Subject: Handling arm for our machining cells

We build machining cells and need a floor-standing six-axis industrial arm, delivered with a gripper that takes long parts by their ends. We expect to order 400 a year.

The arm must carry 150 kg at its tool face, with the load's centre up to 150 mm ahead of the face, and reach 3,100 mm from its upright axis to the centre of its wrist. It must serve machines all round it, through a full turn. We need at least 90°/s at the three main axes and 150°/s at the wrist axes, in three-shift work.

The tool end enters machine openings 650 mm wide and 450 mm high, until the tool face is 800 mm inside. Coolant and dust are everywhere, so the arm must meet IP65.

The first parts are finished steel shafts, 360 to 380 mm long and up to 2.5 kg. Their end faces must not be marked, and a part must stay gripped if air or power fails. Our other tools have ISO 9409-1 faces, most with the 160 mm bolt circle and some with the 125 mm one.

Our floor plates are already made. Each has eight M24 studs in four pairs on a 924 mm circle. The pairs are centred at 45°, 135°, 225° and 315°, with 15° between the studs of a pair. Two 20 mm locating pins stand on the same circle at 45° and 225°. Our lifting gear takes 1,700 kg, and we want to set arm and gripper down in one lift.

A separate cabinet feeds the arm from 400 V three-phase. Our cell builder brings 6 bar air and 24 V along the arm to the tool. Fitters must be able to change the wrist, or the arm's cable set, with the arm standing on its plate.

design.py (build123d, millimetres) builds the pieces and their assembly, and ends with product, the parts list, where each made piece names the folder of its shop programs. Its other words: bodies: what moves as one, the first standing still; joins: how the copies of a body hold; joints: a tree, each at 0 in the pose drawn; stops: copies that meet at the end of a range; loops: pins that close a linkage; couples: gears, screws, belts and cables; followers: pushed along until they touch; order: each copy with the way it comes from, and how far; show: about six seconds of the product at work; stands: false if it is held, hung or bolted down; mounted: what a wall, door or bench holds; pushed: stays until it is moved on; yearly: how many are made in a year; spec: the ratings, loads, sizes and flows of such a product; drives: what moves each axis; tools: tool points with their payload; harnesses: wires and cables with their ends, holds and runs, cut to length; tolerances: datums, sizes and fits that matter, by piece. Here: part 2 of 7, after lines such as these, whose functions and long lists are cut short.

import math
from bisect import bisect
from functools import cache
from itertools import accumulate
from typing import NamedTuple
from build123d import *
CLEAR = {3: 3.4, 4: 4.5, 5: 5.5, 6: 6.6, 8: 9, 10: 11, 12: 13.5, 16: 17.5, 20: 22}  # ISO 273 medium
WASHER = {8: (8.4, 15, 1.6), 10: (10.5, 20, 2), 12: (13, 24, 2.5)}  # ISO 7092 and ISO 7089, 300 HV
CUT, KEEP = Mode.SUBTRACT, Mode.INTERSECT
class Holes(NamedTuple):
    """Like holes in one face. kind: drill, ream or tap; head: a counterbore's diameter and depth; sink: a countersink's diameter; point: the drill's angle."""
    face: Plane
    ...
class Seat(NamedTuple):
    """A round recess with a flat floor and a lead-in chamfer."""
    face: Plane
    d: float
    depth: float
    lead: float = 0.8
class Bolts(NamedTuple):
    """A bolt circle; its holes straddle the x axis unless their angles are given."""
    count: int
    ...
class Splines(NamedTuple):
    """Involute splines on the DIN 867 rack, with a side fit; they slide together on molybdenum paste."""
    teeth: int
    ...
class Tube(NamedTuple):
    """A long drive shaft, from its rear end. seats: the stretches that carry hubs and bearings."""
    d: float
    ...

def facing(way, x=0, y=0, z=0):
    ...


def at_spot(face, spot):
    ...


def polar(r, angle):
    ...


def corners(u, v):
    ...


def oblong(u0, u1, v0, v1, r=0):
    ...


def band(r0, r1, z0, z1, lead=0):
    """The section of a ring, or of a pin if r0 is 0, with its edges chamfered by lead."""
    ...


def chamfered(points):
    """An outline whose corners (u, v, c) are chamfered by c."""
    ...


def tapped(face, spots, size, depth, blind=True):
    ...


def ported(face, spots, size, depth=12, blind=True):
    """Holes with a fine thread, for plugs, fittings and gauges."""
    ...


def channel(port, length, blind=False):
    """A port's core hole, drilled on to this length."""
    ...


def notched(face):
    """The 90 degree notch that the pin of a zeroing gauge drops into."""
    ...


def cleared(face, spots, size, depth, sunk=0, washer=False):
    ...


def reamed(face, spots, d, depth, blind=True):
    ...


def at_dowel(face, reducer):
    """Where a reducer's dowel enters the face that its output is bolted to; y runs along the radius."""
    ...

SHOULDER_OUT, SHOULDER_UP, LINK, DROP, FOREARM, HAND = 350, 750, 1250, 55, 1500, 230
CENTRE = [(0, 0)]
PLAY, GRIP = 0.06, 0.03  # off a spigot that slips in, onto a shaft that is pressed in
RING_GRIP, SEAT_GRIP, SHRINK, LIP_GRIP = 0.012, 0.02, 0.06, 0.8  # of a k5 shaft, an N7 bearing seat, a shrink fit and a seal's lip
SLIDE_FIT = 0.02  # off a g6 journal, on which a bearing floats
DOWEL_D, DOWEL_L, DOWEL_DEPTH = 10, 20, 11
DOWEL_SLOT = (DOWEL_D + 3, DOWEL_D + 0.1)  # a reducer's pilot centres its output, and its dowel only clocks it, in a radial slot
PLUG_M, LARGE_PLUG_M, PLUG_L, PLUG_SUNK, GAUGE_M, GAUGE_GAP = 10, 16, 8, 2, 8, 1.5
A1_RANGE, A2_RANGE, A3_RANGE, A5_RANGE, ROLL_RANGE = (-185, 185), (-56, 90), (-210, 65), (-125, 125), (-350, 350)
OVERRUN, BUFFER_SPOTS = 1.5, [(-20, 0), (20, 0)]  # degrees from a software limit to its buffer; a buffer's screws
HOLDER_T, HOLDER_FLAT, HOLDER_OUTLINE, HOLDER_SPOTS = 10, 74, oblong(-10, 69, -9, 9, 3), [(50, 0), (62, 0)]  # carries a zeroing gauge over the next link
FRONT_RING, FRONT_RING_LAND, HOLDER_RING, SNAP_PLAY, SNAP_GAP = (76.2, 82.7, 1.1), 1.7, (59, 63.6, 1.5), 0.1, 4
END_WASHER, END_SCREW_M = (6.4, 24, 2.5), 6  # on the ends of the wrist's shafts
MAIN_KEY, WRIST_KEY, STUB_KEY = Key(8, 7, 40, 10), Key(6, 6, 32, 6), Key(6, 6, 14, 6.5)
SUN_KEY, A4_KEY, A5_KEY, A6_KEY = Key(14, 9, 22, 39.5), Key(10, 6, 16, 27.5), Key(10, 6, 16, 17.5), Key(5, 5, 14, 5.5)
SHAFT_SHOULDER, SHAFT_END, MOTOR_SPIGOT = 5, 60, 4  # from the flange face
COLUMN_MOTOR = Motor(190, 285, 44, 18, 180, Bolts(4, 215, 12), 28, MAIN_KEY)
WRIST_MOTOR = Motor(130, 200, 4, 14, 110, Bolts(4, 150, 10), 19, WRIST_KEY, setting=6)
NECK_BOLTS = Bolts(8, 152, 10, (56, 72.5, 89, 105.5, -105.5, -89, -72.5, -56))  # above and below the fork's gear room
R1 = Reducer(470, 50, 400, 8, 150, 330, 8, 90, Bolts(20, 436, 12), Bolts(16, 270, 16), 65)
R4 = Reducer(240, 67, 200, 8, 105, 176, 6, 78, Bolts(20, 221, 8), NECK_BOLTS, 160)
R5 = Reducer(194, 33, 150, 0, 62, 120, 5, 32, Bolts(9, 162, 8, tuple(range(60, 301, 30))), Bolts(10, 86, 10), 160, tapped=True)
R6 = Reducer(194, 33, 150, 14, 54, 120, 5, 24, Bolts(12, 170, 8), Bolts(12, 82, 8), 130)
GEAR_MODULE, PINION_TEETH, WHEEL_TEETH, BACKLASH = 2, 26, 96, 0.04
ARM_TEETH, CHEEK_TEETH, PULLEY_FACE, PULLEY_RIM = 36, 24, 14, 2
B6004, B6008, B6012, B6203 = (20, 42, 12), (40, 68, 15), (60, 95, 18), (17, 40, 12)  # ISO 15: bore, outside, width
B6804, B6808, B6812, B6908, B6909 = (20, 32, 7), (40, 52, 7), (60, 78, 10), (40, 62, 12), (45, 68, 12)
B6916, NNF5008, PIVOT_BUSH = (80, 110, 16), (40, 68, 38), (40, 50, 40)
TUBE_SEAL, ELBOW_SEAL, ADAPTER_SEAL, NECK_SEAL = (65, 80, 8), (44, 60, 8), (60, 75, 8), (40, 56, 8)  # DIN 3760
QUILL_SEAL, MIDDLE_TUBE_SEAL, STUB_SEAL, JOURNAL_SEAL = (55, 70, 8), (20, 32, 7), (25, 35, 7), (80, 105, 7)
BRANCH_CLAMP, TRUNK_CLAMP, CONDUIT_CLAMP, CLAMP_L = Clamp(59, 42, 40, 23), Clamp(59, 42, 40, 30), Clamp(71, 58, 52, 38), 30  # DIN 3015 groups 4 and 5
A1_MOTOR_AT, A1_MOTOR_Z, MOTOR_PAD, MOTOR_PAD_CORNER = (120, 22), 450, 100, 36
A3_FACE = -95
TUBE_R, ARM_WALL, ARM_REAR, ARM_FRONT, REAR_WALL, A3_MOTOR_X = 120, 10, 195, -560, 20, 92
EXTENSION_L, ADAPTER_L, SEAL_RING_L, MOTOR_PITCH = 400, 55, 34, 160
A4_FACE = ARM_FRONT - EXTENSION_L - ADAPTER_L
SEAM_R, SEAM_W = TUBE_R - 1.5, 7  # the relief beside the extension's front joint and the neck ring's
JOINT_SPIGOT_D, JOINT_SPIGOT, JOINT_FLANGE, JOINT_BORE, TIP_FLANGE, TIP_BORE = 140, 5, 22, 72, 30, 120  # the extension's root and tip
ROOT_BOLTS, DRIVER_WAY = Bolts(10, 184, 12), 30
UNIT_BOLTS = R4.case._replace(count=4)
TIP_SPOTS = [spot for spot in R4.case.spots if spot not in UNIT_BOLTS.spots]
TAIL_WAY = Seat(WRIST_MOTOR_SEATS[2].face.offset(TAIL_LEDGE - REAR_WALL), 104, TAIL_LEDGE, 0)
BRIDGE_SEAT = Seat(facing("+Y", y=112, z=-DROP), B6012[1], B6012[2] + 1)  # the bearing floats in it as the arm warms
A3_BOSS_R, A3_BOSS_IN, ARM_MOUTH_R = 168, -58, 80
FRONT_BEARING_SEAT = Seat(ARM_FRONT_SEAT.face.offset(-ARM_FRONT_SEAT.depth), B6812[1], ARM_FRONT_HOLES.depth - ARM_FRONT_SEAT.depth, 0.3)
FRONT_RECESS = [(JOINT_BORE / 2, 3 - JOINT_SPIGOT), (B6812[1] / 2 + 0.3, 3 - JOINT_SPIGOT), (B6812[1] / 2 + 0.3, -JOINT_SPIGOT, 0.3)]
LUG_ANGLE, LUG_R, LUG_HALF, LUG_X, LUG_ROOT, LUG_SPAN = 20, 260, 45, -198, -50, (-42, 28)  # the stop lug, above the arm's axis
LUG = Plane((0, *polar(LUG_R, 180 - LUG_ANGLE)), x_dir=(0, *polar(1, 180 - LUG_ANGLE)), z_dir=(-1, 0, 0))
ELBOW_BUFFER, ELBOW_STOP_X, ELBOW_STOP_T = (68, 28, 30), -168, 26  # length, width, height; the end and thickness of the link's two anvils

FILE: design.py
LUG_BUFFER_HOLES = [tapped(Plane(LUG.from_local_coords((sum(LUG_SPAN) / 2, s * LUG_HALF, ELBOW_BUFFER[1] / 2 - ELBOW_STOP_X)), x_dir=LUG.x_dir, z_dir=LUG.y_dir * s), BUFFER_SPOTS, 6, 13)
                    for s in (1, -1)]
ELBOW_STOPS = [(facing("+X", ELBOW_STOP_X, z=LINK).rotated((180 - LUG_ANGLE + limit + side * OVERRUN, 0, 0)), side) for limit, side in zip(A3_RANGE, (-1, 1))]
LUG_CLAMP = tapped(Plane(LUG.from_local_coords((28, 0, 165)), x_dir=(1, 0, 0), z_dir=LUG.x_dir), CONDUIT_CLAMP.across_v, 6, 14)
A3_OIL_X = A3_FACE + 12
A3_OIL_PORTS = [ported(face, CENTRE, PLUG_M) for face in (Plane((A3_OIL_X, *polar(A3_BOSS_R + 1, 112.5)), z_dir=(0, *polar(1, 112.5))), facing("-Z", A3_OIL_X, -57, -234))]  # filler, drain
A3_OIL_WAYS = [channel(port, length, blind=True) for port, length in zip(A3_OIL_PORTS, (50, 126))]
A3_DRAIN_RIB = band(0, 10, -84, 0)  # round the oil drain, on both sides of the wall
BELT_HATCHES = [Seat(facing("-X", -90, y, z), 44, ARM_WALL + 3, 0) for y, z in ((146, 132), (148, -248))]  # to lead each belt onto its motor's pulley and to gauge its tension
ARM_CLAMP = tapped(facing("-X", A3_FACE, 0, -208), BRANCH_CLAMP.across_v, 6, 19, blind=False)
ARM_CABLE_WAYS = [Seat(face, 40, ARM_WALL + 3, 0) for face in (facing("+X", 90, 0, -150), facing("-X", -90, 108, -195))]
ARM_GROMMET = (12, ARM_CABLE_WAYS[0].d, ARM_CABLE_WAYS[0].depth)
ARM_PAD, ARM_PADS = (118, 44), [(150, 198), (-225, 129)]  # size, and y and height, of the two oval pads for extra loads
ARM_PAD_HOLES = [tapped(facing("+Z", y=y, z=z), [(-36, 0), (0, 0), (36, 0)], 8, 8) for y, z in ARM_PADS]
EXTENSION_ROOT_HOLES = Holes(facing("-Z"), ROOT_BOLTS.spots, CLEAR[12], JOINT_FLANGE)
EXTENSION_DRIVER_WAYS = Holes(facing("+Z", z=EXTENSION_L), ROOT_BOLTS.spots, DRIVER_WAY, EXTENSION_L - JOINT_FLANGE + 2)
EXTENSION_SECTION = chamfered([*FRONT_RECESS, ((JOINT_SPIGOT_D - PLAY) / 2, -JOINT_SPIGOT, 0.8), ((JOINT_SPIGOT_D - PLAY) / 2, 0), (TUBE_R, 0, 1.5),
                               (TUBE_R, EXTENSION_L - SEAM_W, 0.5), (SEAM_R, EXTENSION_L - SEAM_W), (SEAM_R, EXTENSION_L, 0.5), (JOINT_SPIGOT_D / 2, EXTENSION_L, 0.8),
                               (JOINT_SPIGOT_D / 2, EXTENSION_L - JOINT_SPIGOT - 1), (TIP_BORE / 2, EXTENSION_L - JOINT_SPIGOT - 1), (TIP_BORE / 2, JOINT_FLANGE), (JOINT_BORE / 2, JOINT_FLANGE)])
EXTENSION_TIP_HOLES = tapped(EXTENSION_DRIVER_WAYS.face, TIP_SPOTS, R4.case.size, 23)
ADAPTER_FLOOR = ADAPTER_L - R4.spigot - 2
ADAPTER_SECTION = chamfered([(33, -JOINT_SPIGOT, 0.5), ((JOINT_SPIGOT_D - PLAY) / 2, -JOINT_SPIGOT, 0.8), ((JOINT_SPIGOT_D - PLAY) / 2, 0), (TUBE_R, 0, 1.5),
                             (TUBE_R, ADAPTER_L, 1.5), (R4.body_d / 2, ADAPTER_L, 0.8), (R4.body_d / 2, ADAPTER_FLOOR), (ADAPTER_SEAL[1] / 2, ADAPTER_FLOOR, 0.8),
                             (ADAPTER_SEAL[1] / 2, ADAPTER_FLOOR - ADAPTER_SEAL[2]), (33, ADAPTER_FLOOR - ADAPTER_SEAL[2])])
ADAPTER_BOLTS = cleared(facing("+Z", z=ADAPTER_L), TIP_SPOTS, R4.case.size, ADAPTER_L)
ADAPTER_HOLES = tapped(ADAPTER_BOLTS.face, UNIT_BOLTS.spots, R4.case.size, 20)
A4_OIL_ANGLES, A4_OIL_R, A4_OIL_Z = (162, 270), 88, 18  # filler and level, drain
A4_OIL_PORTS = [ported(Plane((*polar(TUBE_R, a), A4_OIL_Z), z_dir=(*polar(1, a), 0)), CENTRE, PLUG_M) for a in A4_OIL_ANGLES]
A4_OIL_WAYS = [*(channel(port, TUBE_R - A4_OIL_R + 2, blind=True) for port in A4_OIL_PORTS),
               Holes(facing("+Z", z=ADAPTER_FLOOR), [polar(A4_OIL_R, a) for a in A4_OIL_ANGLES], 8, ADAPTER_FLOOR - A4_OIL_Z, blind=True)]
SEAL_RING_SECTION = chamfered([(R4.body_d / 2 + 0.1, 0, 1.2), (SEAM_R, 0, 0.5), (SEAM_R, SEAM_W), (TUBE_R, SEAM_W, 0.5), (TUBE_R, SEAL_RING_L, 1.2), (R4.body_d / 2 + 0.1, SEAL_RING_L, 1.2)])
SEAL_RING_BOLTS = cleared(facing("+Z", z=SEAL_RING_L), R4.case.spots, R4.case.size, SEAL_RING_L, sunk=18, washer=True)
A4_HOLDER = tapped(Plane((0, 1 - TUBE_R, 73), x_dir=(0, 0, -1), z_dir=(0, -1, 0)), HOLDER_SPOTS, 5, 12)  # on a flat

# ---------------------------------------------------------------- wrist, about the point where its axes meet

NECK_R, NECK_Y, ROOT_Y, FORK_HALF, CHEEK_R = 99, 353, 307, 91, 101
THIN_OUT, THIN_IN, BOSS_IN, BOSS_R, THICK_IN, THICK_OUT = -128, -105, -46, 97, 106, 160
APEX, CHAMBER_D = 224, 100  # the root's cross shafts
WINDOW_MID, WINDOW_EDGE, WINDOW_BLEND = 160, 188, 14
FORK_PLAN = [(THIN_OUT, -110), (THICK_OUT, -110), (THICK_OUT, 160, 250), (82, ROOT_Y), (THIN_OUT, ROOT_Y)]
FORK_CONE = [(0, 148), (154, 148), (124, ROOT_Y), (0, ROOT_Y)]
STUB_FROM, STUB_IN, STUB_OUT, STUB_TO, SHIM_T = 30, 62, 108, 125, 1  # along a cross shaft from its apex
CARTRIDGE_FLANGE_D, CARTRIDGE_FLANGE_T = 124, 10
CARTRIDGE_SEAT = STUB_OUT - CARTRIDGE_FLANGE_T
CARTRIDGE_BOLTS = Bolts(4, 111, 5, (55, 125, -125, -55))
BELT_WAY_HALF, BELT_WAY_IN, BELT_WAY_OUT, COVER_T, CHEEK_COVER_T, ROOT_COVER_R = 36, 110, 128, 8, 5, 68
FORK_NECK_SEAT = Seat(facing("+Y", y=NECK_Y), CHAMBER_D, 100)
FORK_NECK_BOLTS = Holes(FORK_NECK_SEAT.face, NECK_BOLTS.spots, CLEAR[10], 103)
FORK_NECK_HEADS = Holes(facing("-Y", y=WINDOW_MID - 20), NECK_BOLTS.spots, WASHER[10][1] + 0.5, NECK_Y - FORK_NECK_BOLTS.depth - WINDOW_MID + 20)
FORK_DOWEL = reamed(FORK_NECK_SEAT.face, R4.dowel, DOWEL_D, DOWEL_DEPTH)
FORK_FLANGE_SEATS = [Seat(facing("+X", STUB_OUT, APEX), CARTRIDGE_FLANGE_D + 1, CARTRIDGE_FLANGE_T, 0),
                     *(Seat(facing("-X", THIN_OUT, y), CARTRIDGE_FLANGE_D + 1, -THIN_OUT - CARTRIDGE_SEAT, 0) for y in (APEX, 0))]
FORK_BORES = [Seat(seat.face.offset(-seat.depth), CHAMBER_D, depth) for seat, depth in zip(FORK_FLANGE_SEATS, (70, 70, CARTRIDGE_SEAT + BOSS_IN))]
FORK_CARTRIDGE_HOLES = [tapped(bore.face, CARTRIDGE_BOLTS.spots, 5, 14) for bore in FORK_BORES]
FORK_COVER_SEAT = Seat(facing("+X", THICK_OUT), 178, THICK_OUT - BELT_WAY_OUT)
FORK_LAND = (CHEEK_R + 0.5, 128, 3)  # the flat round the cover's boss: radii, depth
SEAL_BOSS_R, SEAL_BOSS_X = 21, THICK_IN + 1 + STUB_SEAL[2]  # the wall and seal that keep the A5 reducer's oil from its belt
FORK_PULLEY_WAY = Seat(facing("+X", BELT_WAY_OUT), 76, BELT_WAY_OUT - BELT_WAY_IN, 0)
FORK_SEAL_SEAT = Seat(facing("+X", SEAL_BOSS_X), STUB_SEAL[1], STUB_SEAL[2], 0.5)
FORK_STUB_WAY = Seat(FORK_SEAL_SEAT.face.offset(-STUB_SEAL[2]), 30, 1, 0)
FORK_A5_BOLTS = cleared(FORK_PULLEY_WAY.face, R5.case.spots, R5.case.size, BELT_WAY_OUT - THICK_IN)
A5_CASE_DOWELS = [polar(R5.case.circle / 2, a) for a in (105, -105)]
# The A5 reducer's case has no spigot: a round dowel places it, and a diamond pin clocks it and allows 0.2 either way in their distance
DIAMOND_D, DIAMOND_LAND, DIAMOND_W = 9.9, 2, 7
FORK_A5_DOWELS = reamed(FORK_PULLEY_WAY.face, A5_CASE_DOWELS, DOWEL_D, FORK_A5_BOLTS.depth, blind=False)
A5_OIL_PORTS = ported(FORK_PULLEY_WAY.face, [polar(62, a) for a in (105, -105)], PLUG_M, FORK_A5_BOLTS.depth, blind=False)  # filler, drain
ROOT_OIL_PORTS = ported(facing("-Z", -42, APEX, -FORK_HALF), [(0, -16), (0, 16)], PLUG_M)  # the mitre gears' bath: they drain it, and fill it with A4 turned over
ROOT_OIL_WAYS = channel(ROOT_OIL_PORTS, 48)
# An eccentric roller on the back of each cheek belt takes up its 8 of fitting slack, give or take 2
TENSIONER_AT, TENSIONER_THROW, TENSIONER_X, TENSIONER_H, TENSIONER_FOOT_D, ROLLER = (74.5, 31), 4, 109, 18, 15, (25, 52, 13)
TENSIONER_SEATS = [Seat(at_spot(facing(way).offset(BELT_WAY_IN), TENSIONER_AT), TENSIONER_FOOT_D + 0.5, BELT_WAY_IN - TENSIONER_X, 0) for way in ("+X", "-X")]
FORK_TENSIONER_HOLES = [cleared(facing("+X", TENSIONER_X), [TENSIONER_AT], 8, TENSIONER_X - THICK_IN), tapped(facing("-X", -TENSIONER_X), [TENSIONER_AT], 8, 19)]
TENSIONER_HOLE = cleared(Plane.XY.offset(TENSIONER_H), CENTRE, 8, TENSIONER_H, sunk=9)
# The bearing under the cover in the fork's crotch locates the A6 shaft and its mitre gear.
CROTCH_Y, CROTCH_R, CAP_SPIGOT, CAP_T = 157, 33, 4, 4
CAP_RECESS = 2.5  # clears the head of the shaft's end screw
CROTCH_SEAT = Seat(facing("-Y", y=CROTCH_Y), B6203[1], CAP_SPIGOT + B6203[2], 0.5)
CROTCH_WAY = Seat(CROTCH_SEAT.face.offset(-CROTCH_SEAT.depth), 34, 9, 0)
CROTCH_HOLES = tapped(CROTCH_SEAT.face, Bolts(4, 51, 4).spots, 4, 10)
CROTCH_CAP_SECTION = chamfered([(0, CAP_RECESS), (16.5, CAP_RECESS), (16.5, -CAP_SPIGOT), ((B6203[1] - PLAY) / 2, -CAP_SPIGOT, 0.5), ((B6203[1] - PLAY) / 2, 0),
                                (CROTCH_R - 1.5, 0), (CROTCH_R - 1.5, CAP_T, 0.5), (0, CAP_T)])
CROTCH_CAP_HOLES = Holes(Plane.XY.offset(CAP_T), CROTCH_HOLES.spots, CLEAR[4], CAP_T, sink=9)
FORK_COVER_HOLES = tapped(FORK_COVER_SEAT.face, Bolts(6, 189, 4).spots, 4, 10)
CHEEK_COVER_SPOTS = [(-62, 62), (-62, -62), (50, -82), (170, -78), (292, -76), (292, 76), (170, 78), (50, 82)]
FORK_CHEEK_HOLES = tapped(facing("-X", THIN_OUT), CHEEK_COVER_SPOTS, 5, 13)
CHEEK_COVER_HOLES = Holes(Plane.XY.offset(CHEEK_COVER_T), CHEEK_COVER_SPOTS, CLEAR[5], CHEEK_COVER_T, sink=11.2)
COVER_RING, COVER_GROOVE = (173, 2.5), (86.9, -6, -2.6)  # O-ring bore and cord; its groove's floor radius, from, to
COVER_SECTION = chamfered([(0, 3), (82, 3), (82, -8, 0.5), ((FORK_COVER_SEAT.d - 2 * PLAY) / 2, -8, 0.8), ((FORK_COVER_SEAT.d - 2 * PLAY) / 2, 0),
                           (CHEEK_R, 0), (CHEEK_R, COVER_T, 1), (0, COVER_T)])
COVER_HOLES = Holes(Plane.XY.offset(COVER_T), FORK_COVER_HOLES.spots, CLEAR[4], COVER_T, sink=9)
NECK_T = FOREARM + A4_FACE - R4.length - NECK_Y
NECK_HUB = NECK_T + NECK_Y - APEX - STUB_IN
NECK_SEAT_R, STUB_SEAT_R = (B6008[1] - SEAT_GRIP) / 2, B6004[1] / 2  # N7 in aluminium, K6 in steel; the bearings have C3 clearance
NECK_SEAL_Z = NECK_HUB - B6008[2] - 2 - NECK_SEAL[2]
QUILL_BEARING_Z, QUILL_SEAT_R = 18, (B6909[1] - SEAT_GRIP) / 2
NECK_REAR_BORE = [(25, QUILL_BEARING_Z + B6909[2] + 3), (31, QUILL_BEARING_Z + B6909[2] + 3), (31, QUILL_BEARING_Z + B6909[2]), (QUILL_SEAT_R, QUILL_BEARING_Z + B6909[2]),
                  (QUILL_SEAT_R, QUILL_SEAL[2], 0.3), (QUILL_SEAL[1] / 2, QUILL_SEAL[2]), (QUILL_SEAL[1] / 2, 0, 0.8)]
NECK_SECTION = chamfered([*NECK_REAR_BORE, (R4.out_d / 2, 0), (R4.out_d / 2, -R4.pilot, 0.8), (NECK_R, -R4.pilot, 0.5), (NECK_R, NECK_T, 1.2), ((CHAMBER_D - PLAY) / 2, NECK_T),
                          ((CHAMBER_D - PLAY) / 2, NECK_HUB, 1), (NECK_SEAT_R, NECK_HUB, 0.5), (NECK_SEAT_R, NECK_HUB - B6008[2]), (NECK_SEAL[1] / 2, NECK_HUB - B6008[2], 0.5),
                          (NECK_SEAL[1] / 2, NECK_SEAL_Z), (25, NECK_SEAL_Z)])
CHAMBER_RING, NECK_GROOVE, CARTRIDGE_GROOVE = (95, 2.5), (48, 76, 79.4), (48, 84, 87.4)  # O-ring bore and cord; floor radius, from, to
FORK_NOTCH = notched(facing("-Z", y=FOREARM + A4_FACE - R4.flange_t - A4_HOLDER.face.origin.Z, z=-NECK_R))
NECK_HOLES = cleared(facing("-Z"), NECK_BOLTS.spots, NECK_BOLTS.size, NECK_T)
NECK_DOWEL = at_dowel(facing("-Z"), R4)
STUB_BORE = [(STUB_SEAT_R, STUB_OUT, 0.5), (STUB_SEAT_R, STUB_OUT - B6004[2]), (STUB_SEAL[1] / 2, STUB_OUT - B6004[2]),
             (STUB_SEAL[1] / 2, STUB_IN + B6004[2], 0.5), (STUB_SEAT_R, STUB_IN + B6004[2]), (STUB_SEAT_R, STUB_IN, 0.5)]
STUB_FLANGE = [((CHAMBER_D - PLAY) / 2, CARTRIDGE_SEAT), (CARTRIDGE_FLANGE_D / 2, CARTRIDGE_SEAT, 0.5), (CARTRIDGE_FLANGE_D / 2, STUB_OUT, 0.5)]
CARTRIDGE_SECTION = chamfered([((CHAMBER_D - PLAY) / 2, STUB_IN, 1), *STUB_FLANGE, *STUB_BORE])
HAND_BACK, HAND_FRONT, HAND_R, NOSE_R, NOSE_L, HAND_RELIEF = -44, 72, 116, 103, 155, 100
SUPPORT_AT = -HAND_BACK - B6916[2]
JOURNAL_END, JOURNAL_R = SUPPORT_AT - JOURNAL_SEAL[2] - 2, (B6916[0] - SLIDE_FIT) / 2
SLEEVE_SECTION = chamfered([(35.5, STUB_IN), (35.5, JOURNAL_END, 0.5), (JOURNAL_R, JOURNAL_END, 1.5), (JOURNAL_R, -HAND_BACK), (44, -HAND_BACK),
                            (44, -BOSS_IN), ((CHAMBER_D - PLAY) / 2, -BOSS_IN, 1), *STUB_FLANGE, *STUB_BORE])
CARTRIDGE_HOLES = cleared(facing("+Z", z=STUB_OUT), CARTRIDGE_BOLTS.spots, 5, CARTRIDGE_FLANGE_T, sunk=5.5)
CARTRIDGE_JACK_HOLES = tapped(CARTRIDGE_HOLES.face, [(0, -56), (0, 56)], 5, CARTRIDGE_FLANGE_T, blind=False)
ROOT_COVER_TRIM = [(-70, -72), (24, -72), (84, -52), (84, 52), (24, 72), (-70, 72)]  # no feather edges
ROOT_COVER_HOLES = cleared(facing("+X", STUB_OUT + 24, APEX), CARTRIDGE_JACK_HOLES.spots, 5, 24, sunk=12)
STUB_R = (B6004[0] + RING_GRIP) / 2
STUB_SEAL_Z = STUB_IN + B6004[2] + 1 + STUB_SEAL[2]  # between the bearings: the inner one runs in the gears' oil, the outer one is sealed and greased for life
STUB_END_HOLE = tapped(facing("+Z", z=STUB_TO), CENTRE, 4, 10)._replace(sink=6.5)
STUB_SECTION = chamfered([(0, STUB_FROM), (STUB_R, STUB_FROM, 0.8), (STUB_R, STUB_IN + B6004[2]), (STUB_SEAL[0] / 2, STUB_IN + B6004[2], 1), (STUB_SEAL[0] / 2, STUB_OUT - B6004[2]),
                          (STUB_R, STUB_OUT - B6004[2]), (STUB_R, STUB_TO, 0.5), (0, STUB_TO)])
STUB_KEYS = (52, 116.5)
# The input stub plugs into the A5 reducer, and one screw through it draws pulley and stub to the input gear
# All that goes through the seal is smaller than its lip, which a cone then leads onto the land.
STUB_SPLINES, INPUT_STUB_FROM, INPUT_STUB_SHOULDER, INPUT_STUB_COLLAR, INPUT_STUB_TO, INPUT_STUB_KEY = Splines(21, 11), 76, 103, SEAL_BOSS_X + 1, 134.5, 125
INPUT_PILOT = Seat(facing("-Z", z=THICK_IN - INPUT_STUB_SHOULDER), 19, 15, 0.3)
INPUT_THREAD = tapped(facing("-Z", z=THICK_IN - INPUT_STUB_FROM + 0.5), CENTRE, END_SCREW_M, 10)
LIP_LEAD = (1.3, 4)  # the cone before a seal's land: rise, length
INPUT_STUB_SECTION = chamfered([(0, INPUT_STUB_FROM), *STUB_SPLINES.blank(INPUT_STUB_FROM), ((INPUT_PILOT.d - PLAY / 2) / 2, INPUT_STUB_FROM + STUB_SPLINES.reach),
                                ((INPUT_PILOT.d - PLAY / 2) / 2, INPUT_STUB_SHOULDER), (STUB_SEAL[0] / 2 - LIP_LEAD[0], INPUT_STUB_SHOULDER),
                                (STUB_SEAL[0] / 2, INPUT_STUB_SHOULDER + LIP_LEAD[1]), (STUB_SEAL[0] / 2, INPUT_STUB_COLLAR, 0.3),
                                (STUB_R, INPUT_STUB_COLLAR), (STUB_R, INPUT_STUB_TO, 0.5), (0, INPUT_STUB_TO)])
INPUT_STUB_HOLE = cleared(facing("+Z", z=INPUT_STUB_TO), CENTRE, END_SCREW_M, INPUT_STUB_TO - INPUT_STUB_FROM)
A5_SEAT, HAND_WEB, HAND_MOUTH_R, HAND_WAY_R, NOSE_BORE_R = THICK_IN - R5.length, 14, 50, 34, 62
HAND_BEARING_SEAT = Seat(facing("-X", HAND_BACK), B6916[1] - SEAT_GRIP, B6916[2])
HAND_A5_SEAT = Seat(facing("+X", A5_SEAT + R5.pilot), R5.out_d, R5.pilot)
HAND_SEAL_SEAT = Seat(facing("-X", -SUPPORT_AT), JOURNAL_SEAL[1], SUPPORT_AT + A5_SEAT - HAND_WEB + 2, 0.5)  # bored on down to the web
HAND_A5_BOLTS = cleared(HAND_SEAL_SEAT.face.offset(-HAND_SEAL_SEAT.depth), R5.out.spots, R5.out.size, HAND_WEB - 2)
PRESSURE_RING = (2 * HAND_WAY_R, JOURNAL_SEAL[1] - 1, 3)  # spreads the A5 output screws' preload over the casting
PRESSURE_RING_HOLES = cleared(Plane.XY.offset(PRESSURE_RING[2]), R5.out.spots, R5.out.size, PRESSURE_RING[2])
HAND_OIL_PORTS = [ported(facing("+Y", y=HAND_R - 10), CENTRE, LARGE_PLUG_M, 18), ported(facing("-Z", 12, z=6 - HAND_R), CENTRE, PLUG_M, 16)]  # filler and key way, drain
HAND_OIL_WAYS = [channel(port, 40) for port in HAND_OIL_PORTS]
FILLER_BOSS_R, FILLER_BOSS_H = 16, 20
HAND_OIL_WELLS = [Holes(port.face.offset(FILLER_BOSS_H), CENTRE, port.d + 4, FILLER_BOSS_H, blind=True, point=118) for port in HAND_OIL_PORTS]  # the threads begin under the sloping skin
A5_GAUGE = ported(facing("-X", BOSS_IN - HOLDER_T, -77), CENTRE, GAUGE_M, HOLDER_T, blind=False)  # under the cheek cover
A5_GAUGE_WELL = Holes(FORK_CHEEK_HOLES.face, [(A5_GAUGE.face.origin.Y, 0)], 24, A5_GAUGE.face.origin.X - THIN_OUT)
HAND_NOTCH = notched(facing("-X", HAND_BACK, A5_GAUGE.face.origin.Y))
A6_HOLDER = tapped(facing("-X", 1 - NOSE_R, -198), HOLDER_SPOTS, 5, 12)  # on a flat
WRIST_BUFFER, GLUE_PLAY = (20, 20), 0.1  # the nose meets it a degree past the software limit, and then lands on the crotch
WRIST_BUFFER_HOLES = [Holes(Plane(Rot(s * (A5_RANGE[1] + 1), 0, 0) * facing("+Z" if s > 0 else "-Z", y=14 - NOSE_L, z=-s * NOSE_R).location), CENTRE, *WRIST_BUFFER, blind=True, point=118) for s in (1, -1)]
HAND_DOWEL = at_dowel(facing("+X", A5_SEAT), R5)
HAND_A6_SEAT = Seat(facing("-Y", y=-NOSE_L), R6.body_d, R6.spigot + 1)
HAND_A6_HOLES = tapped(HAND_A6_SEAT.face, R6.case.spots, R6.case.size, 20)
HAND_PINION_SEAT = Seat(facing("-Y", y=-STUB_IN - B6004[2]), B6004[1] - SEAT_GRIP, B6004[2], 0.5)
HAND_PINION_WAY = Seat(facing("-Y", y=-STUB_IN), 36, 14, 0)
NOSE_POCKETS = 8
FLANGE_R, FLANGE_T, FLANGE_RECESS_D, FLANGE_RECESS = 100, HAND - NOSE_L - R6.length, 100, 8  # ISO 9409-1-160
FLANGE_SECTION = chamfered([(0, -FLANGE_T), (R6.out_d / 2, -FLANGE_T), (R6.out_d / 2, -FLANGE_T - R6.pilot, 0.8), (94, -FLANGE_T - R6.pilot), (94, -40, 0.5),
                            (FLANGE_R, -40, 0.5), (FLANGE_R, 0, 1), (FLANGE_RECESS_D / 2, 0, 0.8), (FLANGE_RECESS_D / 2, -FLANGE_RECESS), (0, -FLANGE_RECESS)])
FLANGE_BOLTS = cleared(Plane.XY.offset(-FLANGE_RECESS), R6.out.spots, R6.out.size, FLANGE_T - FLANGE_RECESS, sunk=8)
FLANGE_HOLES = tapped(Plane.XY, Bolts(6, 160, 10).spots, 10, 17)  # ISO 9409-1-160-6-M10
FLANGE_INNER_HOLES = tapped(Plane.XY, Bolts(6, 125, 10).spots, 10, 13)  # for tools of the 125 size, on a 100/80 centring ring
FLANGE_DOWEL = reamed(Plane.XY, [(-80, 0)], DOWEL_D, DOWEL_DEPTH)
FLANGE_INNER_DOWEL = FLANGE_DOWEL._replace(spots=[(-62.5, 0)])
FLANGE_NOTCH = notched(facing("-X", -FLANGE_R, z=-HAND - A6_HOLDER.face.origin.Y))

# ---------------------------------------------------------------- gears, pulleys and drive tubes

WHEEL_Z, WHEEL_W, PINION_FACE, PINION_WASHER = 368, 25, 29, (10.5, 40, 5)
PINION_L = A1_MOTOR_Z - SHAFT_SHOULDER - WHEEL_Z + 2
PINION_TIP, WHEEL_TIP = GEAR_MODULE * (PINION_TEETH / 2 + 1), GEAR_MODULE * (WHEEL_TEETH / 2 + 1)
# The pinion slides onto its key by hand, which spares the motor's bearings, and the end screw clamps it against the shaft's shoulder.
PINION_BORE, PINION_HUB, WHEEL_BORE = COLUMN_MOTOR.shaft_d + PLAY / 2, 44, R1.sun_d - SHRINK
PINION_SECTION = chamfered([(PINION_BORE / 2, 0, 0.5), (PINION_TIP, 0), (PINION_TIP, PINION_FACE), (PINION_HUB / 2, PINION_FACE), (PINION_HUB / 2, PINION_L, 1),
                            (PINION_BORE / 2, PINION_L, 0.8)])
WHEEL_SECTION = chamfered([(WHEEL_BORE / 2, 0, 0.8), (WHEEL_TIP, 0), (WHEEL_TIP, WHEEL_W), (WHEEL_BORE / 2, WHEEL_W, 0.8)])
MESH_ANGLE = math.degrees(math.atan2(A1_MOTOR_AT[1], A1_MOTOR_AT[0]))
A4_BELT_Y, A5_BELT_Y = 131, 149  # where each belt's pulley teeth begin
# Pulleys: teeth, bore, hub diameter, length, key
A4_TUBE_PULLEY, A5_TUBE_PULLEY = (ARM_TEETH, B6012[0] - SHRINK, 80, 32, A4_KEY), (ARM_TEETH, B6908[0] - SHRINK, 54, 21, A5_KEY)
A4_MOTOR_PULLEY, A5_MOTOR_PULLEY = ((ARM_TEETH, WRIST_MOTOR.shaft_d, 40, ARM_REAR - SHAFT_SHOULDER - y, WRIST_KEY) for y in (A4_BELT_Y, A5_BELT_Y))
CHEEK_PULLEY = (CHEEK_TEETH, B6004[0] - SHRINK, 0, PULLEY_FACE + PULLEY_RIM, STUB_KEY)
INPUT_PULLEY_X = STUB_TO - PULLEY_FACE
INPUT_PULLEY = (CHEEK_TEETH, B6004[0] + PLAY / 2, 36, INPUT_STUB_TO + 0.5 - INPUT_PULLEY_X, STUB_KEY)
INPUT_PULLEY_RECESS = Seat(facing("-Z"), 2 * SEAL_BOSS_R + 3, INPUT_STUB_COLLAR - INPUT_PULLEY_X, 0)
CHEEK_FLANGE_HOLE = Holes(Plane.XY.offset(PULLEY_RIM), CENTRE, 5.5, PULLEY_RIM, sink=9)
TUBE_FLANGE_THREADS = tapped(facing("-Z"), Bolts(3, 66, 3).spots, 3, 8)
TUBE_FLANGE_HOLES = Holes(CHEEK_FLANGE_HOLE.face, TUBE_FLANGE_THREADS.spots, CLEAR[3], PULLEY_RIM, sink=6.8)
CHEEK_FLANGE, TUBE_FLANGE = (CHEEK_TEETH, 0), (ARM_TEETH, 50)  # teeth of the pulley, bore
SET_SCREW_M, SET_SCREW_L = 6, 8
A4_MOTOR_SET_HOLE, A5_MOTOR_SET_HOLE = (
    tapped(facing("+Y", y=hub_d / 2, z=length - 8), CENTRE, SET_SCREW_M, (hub_d - bore_d) / 2 + 1, blind=False)
    for bore_d, hub_d, length in (A4_MOTOR_PULLEY[1:4], A5_MOTOR_PULLEY[1:4]))
MITRE_BACK, MITRE_RECESS, SHORT_MITRE_BACK, SMALL_MITRE_FRONT, A4_INPUT_FLOOR = STUB_IN - SHIM_T, 42, 40, 24, 35
A6_INPUT_THREAD = tapped(facing("-Z", z=SMALL_MITRE_FRONT + 0.5 - NOSE_L), CENTRE, END_SCREW_M, 12)
COUPLING_D, COUPLING_L, COUPLING_GRIP, COUPLING_Y = 30, 86, 30, ARM_REAR - SHAFT_SHOULDER - 2
COUPLING_SET_HOLE, COUPLING_SET_L = tapped(facing("+Y", y=COUPLING_D / 2, z=20), CENTRE, 5, (COUPLING_D - WRIST_MOTOR.shaft_d) / 2 + 1, blind=False), 5
REAR_KEY_AT, FRONT_KEY_AT, MOTOR_KEY_AT, TUBE_EDGE = 16, 11, 2, 0.4
# The arm's three long shafts end in spline sockets, and the wrist's three short ones plug into them, the innermost first.
A4_SPLINES, A5_SPLINES, A6_SPLINES = Splines(66, 25, 12), Splines(41, 30, 12), Splines(21, 35)
A4_MOUTH, A5_MOUTH, A6_MOUTH = -40, -70, -105  # of each socket, from the A4 reducer's face
SPLINE_SLEEVE_L = COUPLING_GRIP + A6_SPLINES.socket
A4_TUBE_Y, A5_TUBE_Y, A6_SHAFT_Y = A4_BELT_Y + PULLEY_FACE, ARM_REAR - MOTOR_SPIGOT - 2, COUPLING_Y - COUPLING_L + COUPLING_GRIP
A6_SHAFT_L = A6_SHAFT_Y - A4_FACE + A6_MOUTH - A6_SPLINES.socket
# The housing carries each belt's pull: that of A4 on the bridge bearing, that of A5 on the tail bearing, for over 50000 h at top speed.
# Its front bearing holds the outer tube at mid-length, and steadies in the sized bores tie the other two shafts to that: they whirl above 7000 rpm.
BRIDGE_AT, TAIL_AT = A4_TUBE_Y - BRIDGE_SEAT.face.origin.Y, 5
FRONT_GROOVE = (FRONT_RING[0] / 2, B6812[2] - FRONT_RING_LAND - FRONT_RING[2] - SNAP_PLAY, B6812[2] - FRONT_RING_LAND)
FRONT_AT = A4_TUBE_Y - FRONT_BEARING_SEAT.face.origin.Y - FRONT_GROOVE[1]
# Shrunk collars, and the A5 pulley with a shim, locate the tubes in the front and tail bearings.
OUTER_COLLAR, MIDDLE_COLLAR, TAIL_SHIM = (B6812[0] - SHRINK, 65, 8), (B6908[0] - SHRINK, 46, 4.5), (40.2, 46, 2)
MIDDLE_STEADIES, INNER_STEADIES, SEAT_SPARE = (735, 1065), (458, 953), 4

A4_TUBE = Tube(B6012[0], A4_SPLINES.bore, A4_TUBE_Y - A4_FACE + A4_MOUTH, A4_KEY, (REAR_KEY_AT,),
               ((0, BRIDGE_AT + B6012[2] + SEAT_SPARE), (FRONT_AT - OUTER_COLLAR[2] - SEAT_SPARE, FRONT_AT + B6812[2] + OUTER_COLLAR[2] + SEAT_SPARE)), A4_SPLINES)
A5_TUBE = Tube(B6908[0], A5_SPLINES.bore, A5_TUBE_Y - A4_FACE + A5_MOUTH, A5_KEY, (A5_TUBE_Y - A5_BELT_Y - A5_TUBE_PULLEY[3] / 2,),
               ((0, A5_TUBE_Y - A5_BELT_Y + SEAT_SPARE), *((z - SEAT_SPARE, z + B6808[2] + SEAT_SPARE) for z in MIDDLE_STEADIES)), A5_SPLINES, relief=0)
A6_SHAFT = Tube(B6804[0], 0, A6_SHAFT_L, STUB_KEY, (REAR_KEY_AT, A6_SHAFT_L - COUPLING_GRIP / 2),
                ((0, COUPLING_GRIP + SEAT_SPARE), (INNER_STEADIES[0] - SEAT_SPARE, INNER_STEADIES[0] + B6804[2] + SEAT_SPARE), (INNER_STEADIES[1] - SEAT_SPARE, A6_SHAFT_L)))
# The tail bearing's holder, along the middle tube
TAIL_ROOM = 0.2  # behind it, so that the A6 motor always seats on its flange
TAIL_BACK, TAIL_RIM, TAIL_FRONT, TAIL_HUB_R = A5_TUBE_Y - ARM_REAR + MOTOR_SPIGOT + TAIL_ROOM, A5_TUBE_Y - TAIL_WAY.face.origin.Y, TAIL_AT + B6908[2] + 5, 38
TAIL_R, TAIL_GROOVE = WRIST_MOTOR.spigot_d / 2 - PLAY, (HOLDER_RING[1] / 2, TAIL_AT + B6908[2], TAIL_AT + B6908[2] + HOLDER_RING[2] + SNAP_PLAY)
TAIL_HOLDER_SECTION = chamfered([(28, TAIL_BACK, 0.5), (TAIL_R, TAIL_BACK, 0.5), (TAIL_R, TAIL_RIM, 0.8), (TAIL_HUB_R, TAIL_RIM), (TAIL_HUB_R, TAIL_FRONT, 0.5),
                                 (B6908[1] / 2, TAIL_FRONT, 0.8), (B6908[1] / 2, TAIL_AT), (28, TAIL_AT)])
COUPLING_SECTION = chamfered([((WRIST_MOTOR.shaft_d + PLAY / 2) / 2, 0, 1), (COUPLING_D / 2, 0, 0.5), (COUPLING_D / 2, COUPLING_L, 1), ((A6_SHAFT.d - GRIP) / 2, COUPLING_L, 0.5),
                              ((A6_SHAFT.d - GRIP) / 2, COUPLING_L - COUPLING_GRIP), ((WRIST_MOTOR.shaft_d + PLAY / 2) / 2, COUPLING_L - COUPLING_GRIP)])
SPLINE_SLEEVE_SECTION = chamfered([((A6_SHAFT.d - GRIP) / 2, 0, 0.5), (COUPLING_D / 2, 0, 0.5), (COUPLING_D / 2, SPLINE_SLEEVE_L, 1), (A6_SPLINES.bore / 2, SPLINE_SLEEVE_L, 1.5),
                                   (A6_SPLINES.bore / 2, COUPLING_GRIP), ((A6_SHAFT.d - GRIP) / 2, COUPLING_GRIP)])
# The wrist's shafts, from the A4 reducer's face. Every lip runs on a land that is hardened to 56 HRC and plunge-ground.
# The roll quill goes right through that reducer, so both seals of its oil sit in housings and the gap between the tubes stays dry.
ROLL_QUILL_FROM, ROLL_QUILL_R, ROLL_QUILL_TO = A4_MOUTH - A4_SPLINES.length, (ADAPTER_SEAL[0] + RING_GRIP) / 2, R4.length + QUILL_SEAL[2] + LIP_LEAD[1]
ROLL_QUILL_BORE, BEND_QUILL_BORE, BEND_QUILL_D, BEND_QUILL_COLLAR = 43, 22, 38, (25, 4)
ROLL_QUILL_SECTION = chamfered([(ROLL_QUILL_BORE / 2, ROLL_QUILL_FROM, 0.5), *A4_SPLINES.blank(ROLL_QUILL_FROM), (ROLL_QUILL_R - LIP_LEAD[0], A4_MOUTH + A4_SPLINES.run_out),
                                (ROLL_QUILL_R, A4_MOUTH + A4_SPLINES.run_out + LIP_LEAD[1]), (ROLL_QUILL_R, A4_INPUT_FLOOR, 0.5), (QUILL_SEAL[0] / 2, A4_INPUT_FLOOR),
                                (QUILL_SEAL[0] / 2, ROLL_QUILL_TO - LIP_LEAD[1]), (QUILL_SEAL[0] / 2 - LIP_LEAD[0], ROLL_QUILL_TO), (ROLL_QUILL_BORE / 2, ROLL_QUILL_TO, 0.5)])
APEX_Z, BEND_QUILL_SEAT = FOREARM + A4_FACE - APEX, R4.length + QUILL_BEARING_Z
BEND_QUILL_FROM, BEND_QUILL_TO, BEND_SEAT_R, BEND_LAND_R = A5_MOUTH - A5_SPLINES.length, APEX_Z - MITRE_RECESS, (B6909[0] + RING_GRIP) / 2, (B6008[0] + RING_GRIP) / 2
GEAR_STEADY = BEND_QUILL_TO - 34
BEND_QUILL_SECTION = chamfered([(BEND_QUILL_BORE / 2, BEND_QUILL_FROM), *A5_SPLINES.blank(BEND_QUILL_FROM), (BEND_QUILL_D / 2, A5_MOUTH + A5_SPLINES.run_out, 0.5),
                                (BEND_QUILL_D / 2, BEND_QUILL_SEAT - BEND_QUILL_COLLAR[1]), (BEND_QUILL_COLLAR[0], BEND_QUILL_SEAT - BEND_QUILL_COLLAR[1], 0.3),
                                (BEND_QUILL_COLLAR[0], BEND_QUILL_SEAT, 0.3), (BEND_SEAT_R, BEND_QUILL_SEAT), (BEND_SEAT_R, BEND_QUILL_SEAT + B6909[2] + 1, 0.8),
                                (BEND_LAND_R, BEND_QUILL_SEAT + B6909[2] + 1), (BEND_LAND_R, BEND_QUILL_TO, 1), (B6804[1] / 2, BEND_QUILL_TO, 0.5),
                                (B6804[1] / 2, GEAR_STEADY - 1), (BEND_QUILL_BORE / 2, GEAR_STEADY - 1)])
GEAR_SHAFT_FROM, GEAR_JOURNAL, GEAR_SHAFT_TO = A6_MOUTH - A6_SPLINES.length, APEX_Z - SHORT_MITRE_BACK, APEX_Z + APEX - CROTCH_Y - CAP_SPIGOT - 0.5
GEAR_SHANK_R, A6_END_R, A6_KEY_AT = (B6804[0] - PLAY) / 2, B6203[0] / 2, GEAR_JOURNAL + 8.5
GEAR_SHAFT_SECTION = chamfered([(0, GEAR_SHAFT_FROM), *A6_SPLINES.blank(GEAR_SHAFT_FROM), (GEAR_SHANK_R, A6_MOUTH + A6_SPLINES.run_out, 0.5), (GEAR_SHANK_R, GEAR_STEADY - SEAT_SPARE),
                                (STUB_R, GEAR_STEADY - SEAT_SPARE), (STUB_R, GEAR_JOURNAL, 0.4), (A6_END_R, GEAR_JOURNAL), (A6_END_R, GEAR_SHAFT_TO, 1), (0, GEAR_SHAFT_TO)])
GEAR_SHAFT_HOLE = tapped(facing("+Z", z=GEAR_SHAFT_TO), CENTRE, END_SCREW_M, 12)._replace(sink=8)
GEAR_SPACER_SECTION = band(A6_END_R + 0.1, 12, 0, APEX + SMALL_MITRE_FRONT - CROTCH_Y - CROTCH_SEAT.depth - SHIM_T, 0.3)

# ---------------------------------------------------------------- gripper, along z from the tool flange; y is up

TOOL_PLATE_T, SPACER_R, SPACER_BORE_R, SPACER_L, FOOT_T = 14, 55, 38, 277, 14
BEAM_Z = TOOL_PLATE_T + SPACER_L + FOOT_T
BLOCK_HALF, BEAM_HALF, BEAM_END, BEAM_DEPTH, BEAM_BEVEL, SOLE_T, END_PLATE_T = 58, 52, 252, 112, (55, 32), 10, 6
SOLE_Z = BEAM_Z + BEAM_DEPTH
SPACER_BOLTS, FOOT_SPOTS, HOSE_WAY_D = Bolts(6, 93, 8, tuple(range(0, 360, 60))), corners(49, 43), 60
TOOL_PLATE_SECTION = chamfered([(25, -6, 0.5), ((FLANGE_RECESS_D - PLAY) / 2, -6, 0.8), ((FLANGE_RECESS_D - PLAY) / 2, 0), (FLANGE_R, 0, 1), (FLANGE_R, TOOL_PLATE_T, 1),
                                (SPACER_BORE_R - 0.15, TOOL_PLATE_T), (SPACER_BORE_R - 0.15, TOOL_PLATE_T + 4, 0.8), (25, TOOL_PLATE_T + 4, 0.5)])
TOOL_PLATE_BOLTS = cleared(facing("+Z", z=TOOL_PLATE_T), FLANGE_HOLES.spots, 10, TOOL_PLATE_T, sunk=3)
TOOL_PLATE_DOWEL = Plane((*FLANGE_DOWEL.spots[0], 0), x_dir=(0, 1, 0), z_dir=(0, 0, -1))
TOOL_PLATE_SIGHT = Holes(TOOL_PLATE_BOLTS.face, FLANGE_DOWEL.spots, DOWEL_D, TOOL_PLATE_T)  # the fitter sees the dowel through it
TOOL_PLATE_HOLES = cleared(facing("-Z", z=-6), SPACER_BOLTS._replace(circle=96).spots, 8, TOOL_PLATE_T + 6, sunk=14.5)
SPACER_SECTION = band(SPACER_BORE_R, SPACER_R, 0, SPACER_L, 0.5)
SPACER_HOLES = [tapped(face, TOOL_PLATE_HOLES.spots, 8, 18) for face in (facing("-Z"), facing("+Z", z=SPACER_L))]
SPACER_PORTS = ported(facing("+Y", y=SPACER_R), [(0, -52), (0, -126), (0, -254)], LARGE_PLUG_M, SPACER_R - SPACER_BORE_R + 1, blind=False)
RAIL_W, RAIL_H, RAIL_L, RAIL_WALL, RAIL_FROM = 30, 14, 250, 3, 16
SPACER_RAIL_HOLES = tapped(facing("+X", SPACER_R, z=RAIL_FROM), [(0, 20), (0, RAIL_L - 20)], 5, 10)
RAIL_HOLES = cleared(facing("+X", RAIL_WALL), SPACER_RAIL_HOLES.spots, 5, RAIL_WALL)
BLOCK_OUTLINE = oblong(-BLOCK_HALF, BLOCK_HALF, -BEAM_HALF, BEAM_HALF)
FOOT_WAY = Seat(facing("+Z", z=FOOT_T), HOSE_WAY_D, FOOT_T)
FOOT_HOLES = cleared(FOOT_WAY.face, TOOL_PLATE_HOLES.spots, 8, FOOT_T, sunk=8.5)
FOOT_EDGE_HOLES = tapped(facing("+Y", y=BEAM_HALF, z=FOOT_T / 2), [(-24, 0), (24, 0)], 5, 8)
FOOT_BOLTS = cleared(facing("-Z"), FOOT_SPOTS, 8, FOOT_T)
BLOCK_ROOM_HALF, BLOCK_ROOM_DEPTH, BEAM_ROOM_DEPTH = 36, 92, 70
BLOCK_WAY = Seat(facing("-Z"), HOSE_WAY_D, BEAM_DEPTH - BLOCK_ROOM_DEPTH)
BLOCK_FOOT_HOLES = tapped(facing("-Z"), FOOT_SPOTS, 8, 19)
BLOCK_SOLE_HOLES = tapped(facing("+Z", z=BEAM_DEPTH), corners(42, 44), 6, 16)
BLOCK_ROW_HOLES = tapped(facing("+Y", y=BEAM_HALF), [(0, -21 - 14 * k) for k in range(6)], 5, 8)
BEAM_PROFILE = [(BLOCK_HALF, 0), (BEAM_END - BEAM_BEVEL[0], 0), (BEAM_END, BEAM_BEVEL[1]), (BEAM_END, BEAM_DEPTH), (BLOCK_HALF, BEAM_DEPTH)]
BEAM_ROOM = oblong(BLOCK_HALF - 30, BEAM_END - 16, -BLOCK_ROOM_HALF, BLOCK_ROOM_HALF, 12)
BEAM_GROOVES, BEAM_GROOVE = (-25, 0, 25), (8, 2)
BEVEL_FACE = Plane((BEAM_END - BEAM_BEVEL[0], 0, 0), x_dir=(BEAM_BEVEL[0], 0, BEAM_BEVEL[1]), z_dir=(-BEAM_BEVEL[1], 0, BEAM_BEVEL[0]))
BEAM_FLANK_HOLES = [tapped(facing(way, BEAM_END - 14, y, 42), CENTRE, 5, 8) for way, y in (("+Y", BEAM_HALF), ("-Y", -BEAM_HALF))]
BEAM_SOLE_HOLES = tapped(facing("+Z", 105, 0, BEAM_DEPTH), corners(30, 44), 6, 16)
BEAM_END_HOLES = tapped(facing("+X", BEAM_END, 0, 72), [(-44, 0), (44, 0)], 5, 12)
END_PLATE_OUTLINE = oblong(-BEAM_HALF, BEAM_HALF, -40, 50, 3)
END_PLATE_HOLES = cleared(Plane.XY.offset(END_PLATE_T), BEAM_END_HOLES.spots, 5, END_PLATE_T)
SLIDE_X, SLIDE_L, SLIDE_H, TABLE_T, STROKE = 210, 130, 30, 10, 40
# The left finger shuts on its stop at 6 bar; the right one presses the work against it at 4 bar, with 353 N, enough for 2.5 kg twice over.
RIGHT_JAW_X, LEFT_JAW_X = SLIDE_X + STROKE / 2, SLIDE_X - 15
BEAM_SLIDE_HOLES = tapped(facing("+Z", 200, 0, BEAM_DEPTH), corners(38, 44), 6, 16)
SLIDE_BOLTS = cleared(facing("+Z", 200 - SLIDE_X, 0, SLIDE_H), BEAM_SLIDE_HOLES.spots, 6, SLIDE_H, sunk=7)
SLIDE_PORTS = [(200 - SLIDE_X, v) for v in (-18, 0, 18)]  # open, switches, shut
SOLE_OUTLINE = oblong(-BEAM_END, BEAM_END, -BEAM_HALF, BEAM_HALF)
SOLE_WINDOWS = [oblong(x - 16, x + 16, -30, 30, 8) for x in (-200, 200)]
SOLE_HOLES = cleared(Plane.XY.offset(SOLE_T), BLOCK_SOLE_HOLES.spots + [(s * (105 + u), v) for s in (1, -1) for u, v in BEAM_SOLE_HOLES.spots], 6, SOLE_T, sunk=6)
SOLE_SLIDE_HOLES = cleared(SOLE_HOLES.face, [(s * (200 + u), v) for s in (1, -1) for u, v in BEAM_SLIDE_HOLES.spots], 6, SOLE_T)
VALVE_L, VALVE_W, VALVE_H = 70, 60, 34
SOLE_VALVE_HOLES = cleared(SOLE_HOLES.face, [(-20, 0), (20, 0)], 6, SOLE_T, sunk=6)
JAW_Z = SOLE_Z + SOLE_T + SLIDE_H + TABLE_T
ANGLE_HALF, ANGLE_LEG, ANGLE_FACE, ANGLE_T, FINGER_T, BACKER_T = 32, -18, -2, 12, 15, 45
ANGLE_PROFILE = [(ANGLE_LEG, 0), (48, 0), (48, ANGLE_T), (ANGLE_FACE, ANGLE_T, 9), (ANGLE_FACE, 110), (ANGLE_LEG, 110)]
ANGLE_BOLTS = cleared(facing("+Z", 28, 0, ANGLE_T), corners(12, 24), 6, ANGLE_T)
FINGER_SPOTS = [(0, 72), (0, 98)]
ANGLE_HOLES = tapped(facing("+X", ANGLE_FACE), FINGER_SPOTS, 8, ANGLE_FACE - ANGLE_LEG, blind=False)
FINGER_FOOT = [(-40, 192, 9), (-62, 218, 6), (-52, 238, 6), (-15, 236, 10), (56, 202, 6), (46, 176, 6), (22, 170, 9), (12, 135, 20), (24, 110, 10), (24, 58, 6)]
RIGHT_FINGER = [(-24, 58, 6), (-24, 115, 12), (-60, 140, 10), (-64, 172, 10), *FINGER_FOOT]
LEFT_FINGER = [(-30, 58, 6), (-88, 66, 6), (-94, 84, 9), (-120, 80, 5), (-126, 100, 5), (-88, 135, 20), (-84, 172, 12), *FINGER_FOOT]
PAD_AT, PAD_TILT, PAD_L, PAD_W, PAD_T = (-2, 208), -22, 96, 24, 12
PAD_HOLES = tapped(Plane.XY.offset(PAD_T), [(-36, 0), (36, 0)], 6, PAD_T, blind=False)
FINGER_FACE = Plane.XY.offset(FINGER_T)
FINGER_HOLES = cleared(FINGER_FACE, FINGER_SPOTS, 8, FINGER_T)
FINGER_PAD_HOLES = cleared(FINGER_FACE, [(PAD_AT[0] + du, PAD_AT[1] + dv) for du, dv in (polar(u, PAD_TILT) for u, _ in PAD_HOLES.spots)], 6, FINGER_T)
SENSOR_AT, SENSOR_TILT, SENSOR_L, SENSOR_W, SENSOR_T = (-18, 166), 60, 46, 18, PAD_T - 2
SENSOR_HOLES = cleared(Plane.XY.offset(SENSOR_T), [(-12, 0), (12, 0)], 4, SENSOR_T, sunk=4)
FINGER_SENSOR_HOLES = tapped(FINGER_FACE, [(SENSOR_AT[0] + du, SENSOR_AT[1] + dv) for du, dv in (polar(u, SENSOR_TILT) for u, _ in SENSOR_HOLES.spots)], 4, FINGER_T, blind=False)
FINGER_WINDOW = Holes(FINGER_FACE, [SENSOR_AT], 12, FINGER_T)  # the right sensor looks through its finger
FINGER_PIN_HOLE = reamed(FINGER_FACE, [(-70, 152)], 12, FINGER_T, blind=False)
LOCATOR_SECTION = chamfered([(0, -13), (6 + GRIP / 2, -13, 0.8), (6 + GRIP / 2, 0), (15, 0, 0.5), (15, 52, 3), (0, 52)])
BACKER_OUTLINE = [(-66, 20, 5), (14, 20, 5), (14, 128, 5), (-56, 128, 14), (-56, 96, 8), (-34, 88, 12), (-34, 50, 12), (-66, 40, 5)]
BACKER_HOLES = cleared(Plane.XY.offset(BACKER_T), FINGER_SPOTS, 8, BACKER_T, sunk=14)


# ---------------------------------------------------------------- features


def outline(points):
    """A sketch through corners (u, v) or (u, v, radius)."""
    if sum(a[0] * b[1] - b[0] * a[1] for a, b in zip(points, [*points[1:], points[0]])) < 0:
        points = points[::-1]
    with BuildSketch() as sketch:
        Polygon(*(p[:2] for p in points), align=None)
        for p in points:
            if len(p) > 2 and p[2]:
                fillet(sketch.vertices().sort_by_distance((p[0], p[1], 0))[0], p[2])
    return sketch.sketch


def prism(shape, on, height, mode=Mode.ADD, taper=0):
    sketch = outline(shape) if isinstance(shape, list) else shape
    extrude(on * sketch, amount=abs(height), dir=on.z_dir * math.copysign(1, height), taper=taper, mode=mode)


def turned(section, on=Plane.XY, mode=Mode.ADD):
    """Revolves a section of (radius, height) about the normal of a plane."""
    revolve(Plane(on.origin, x_dir=on.x_dir, z_dir=-on.y_dir) * outline(section), Axis(on.origin, on.z_dir), mode=mode)


def round_part(section):
    with BuildPart() as part:
        turned(section)
    return part.part


def pilot(holes):
    """The diameter and depth of the drill that goes before a tap or reamer."""
    if holes.kind == "tap":
        return round(holes.d - holes.pitch, 1), holes.depth + 2.5 * holes.pitch
    return (holes.d - 0.3, holes.depth) if holes.kind == "ream" else (holes.d, holes.depth)


def hole_shape(h):
    r = h.d / 2
    mouth = [(h.head[0] / 2, 0), (h.head[0] / 2, -h.head[1]), (r, -h.head[1])] if h.head[1] else [(h.sink / 2, 0), (r, r - h.sink / 2)] if h.sink else [(r, 0)]
    floor = [(0, -h.depth)]
    if h.blind:
        core, deep = pilot(h)
        floor = [(core / 2, -h.depth), (core / 2, -deep)][:("drill", "ream", "tap").index(h.kind)] + [(0, -deep - core / 2 * math.tan(math.radians(90 - h.point / 2)))]
    return round_part([(0, 0), *mouth, (r, -h.depth), *floor])


def drill(*patterns):
    add([at_spot(h.face, spot) * shape for h, shape in zip(patterns, map(hole_shape, patterns)) for spot in h.spots], mode=CUT)


def seat_shape(s):
    mouth = [(s.d / 2 + s.lead, 0), (s.d / 2, -s.lead)] if s.lead else [(s.d / 2, 0)]
    return s.face * round_part([(0, 0), *mouth, (s.d / 2, -s.depth), (0, -s.depth)])


def bore(*seats):
    add([seat_shape(seat) for seat in seats], mode=CUT)


def groove(floor, z0, z1):
    turned(band(floor, floor + 8, z0, z1), mode=CUT)


def slot(length, width):
    with BuildSketch() as sketch:
        SlotOverall(length, width, rotation=90)
    return sketch.sketch


def dowel_slot(face, depth=DOWEL_DEPTH):
    prism(slot(*DOWEL_SLOT), face, -depth, CUT)
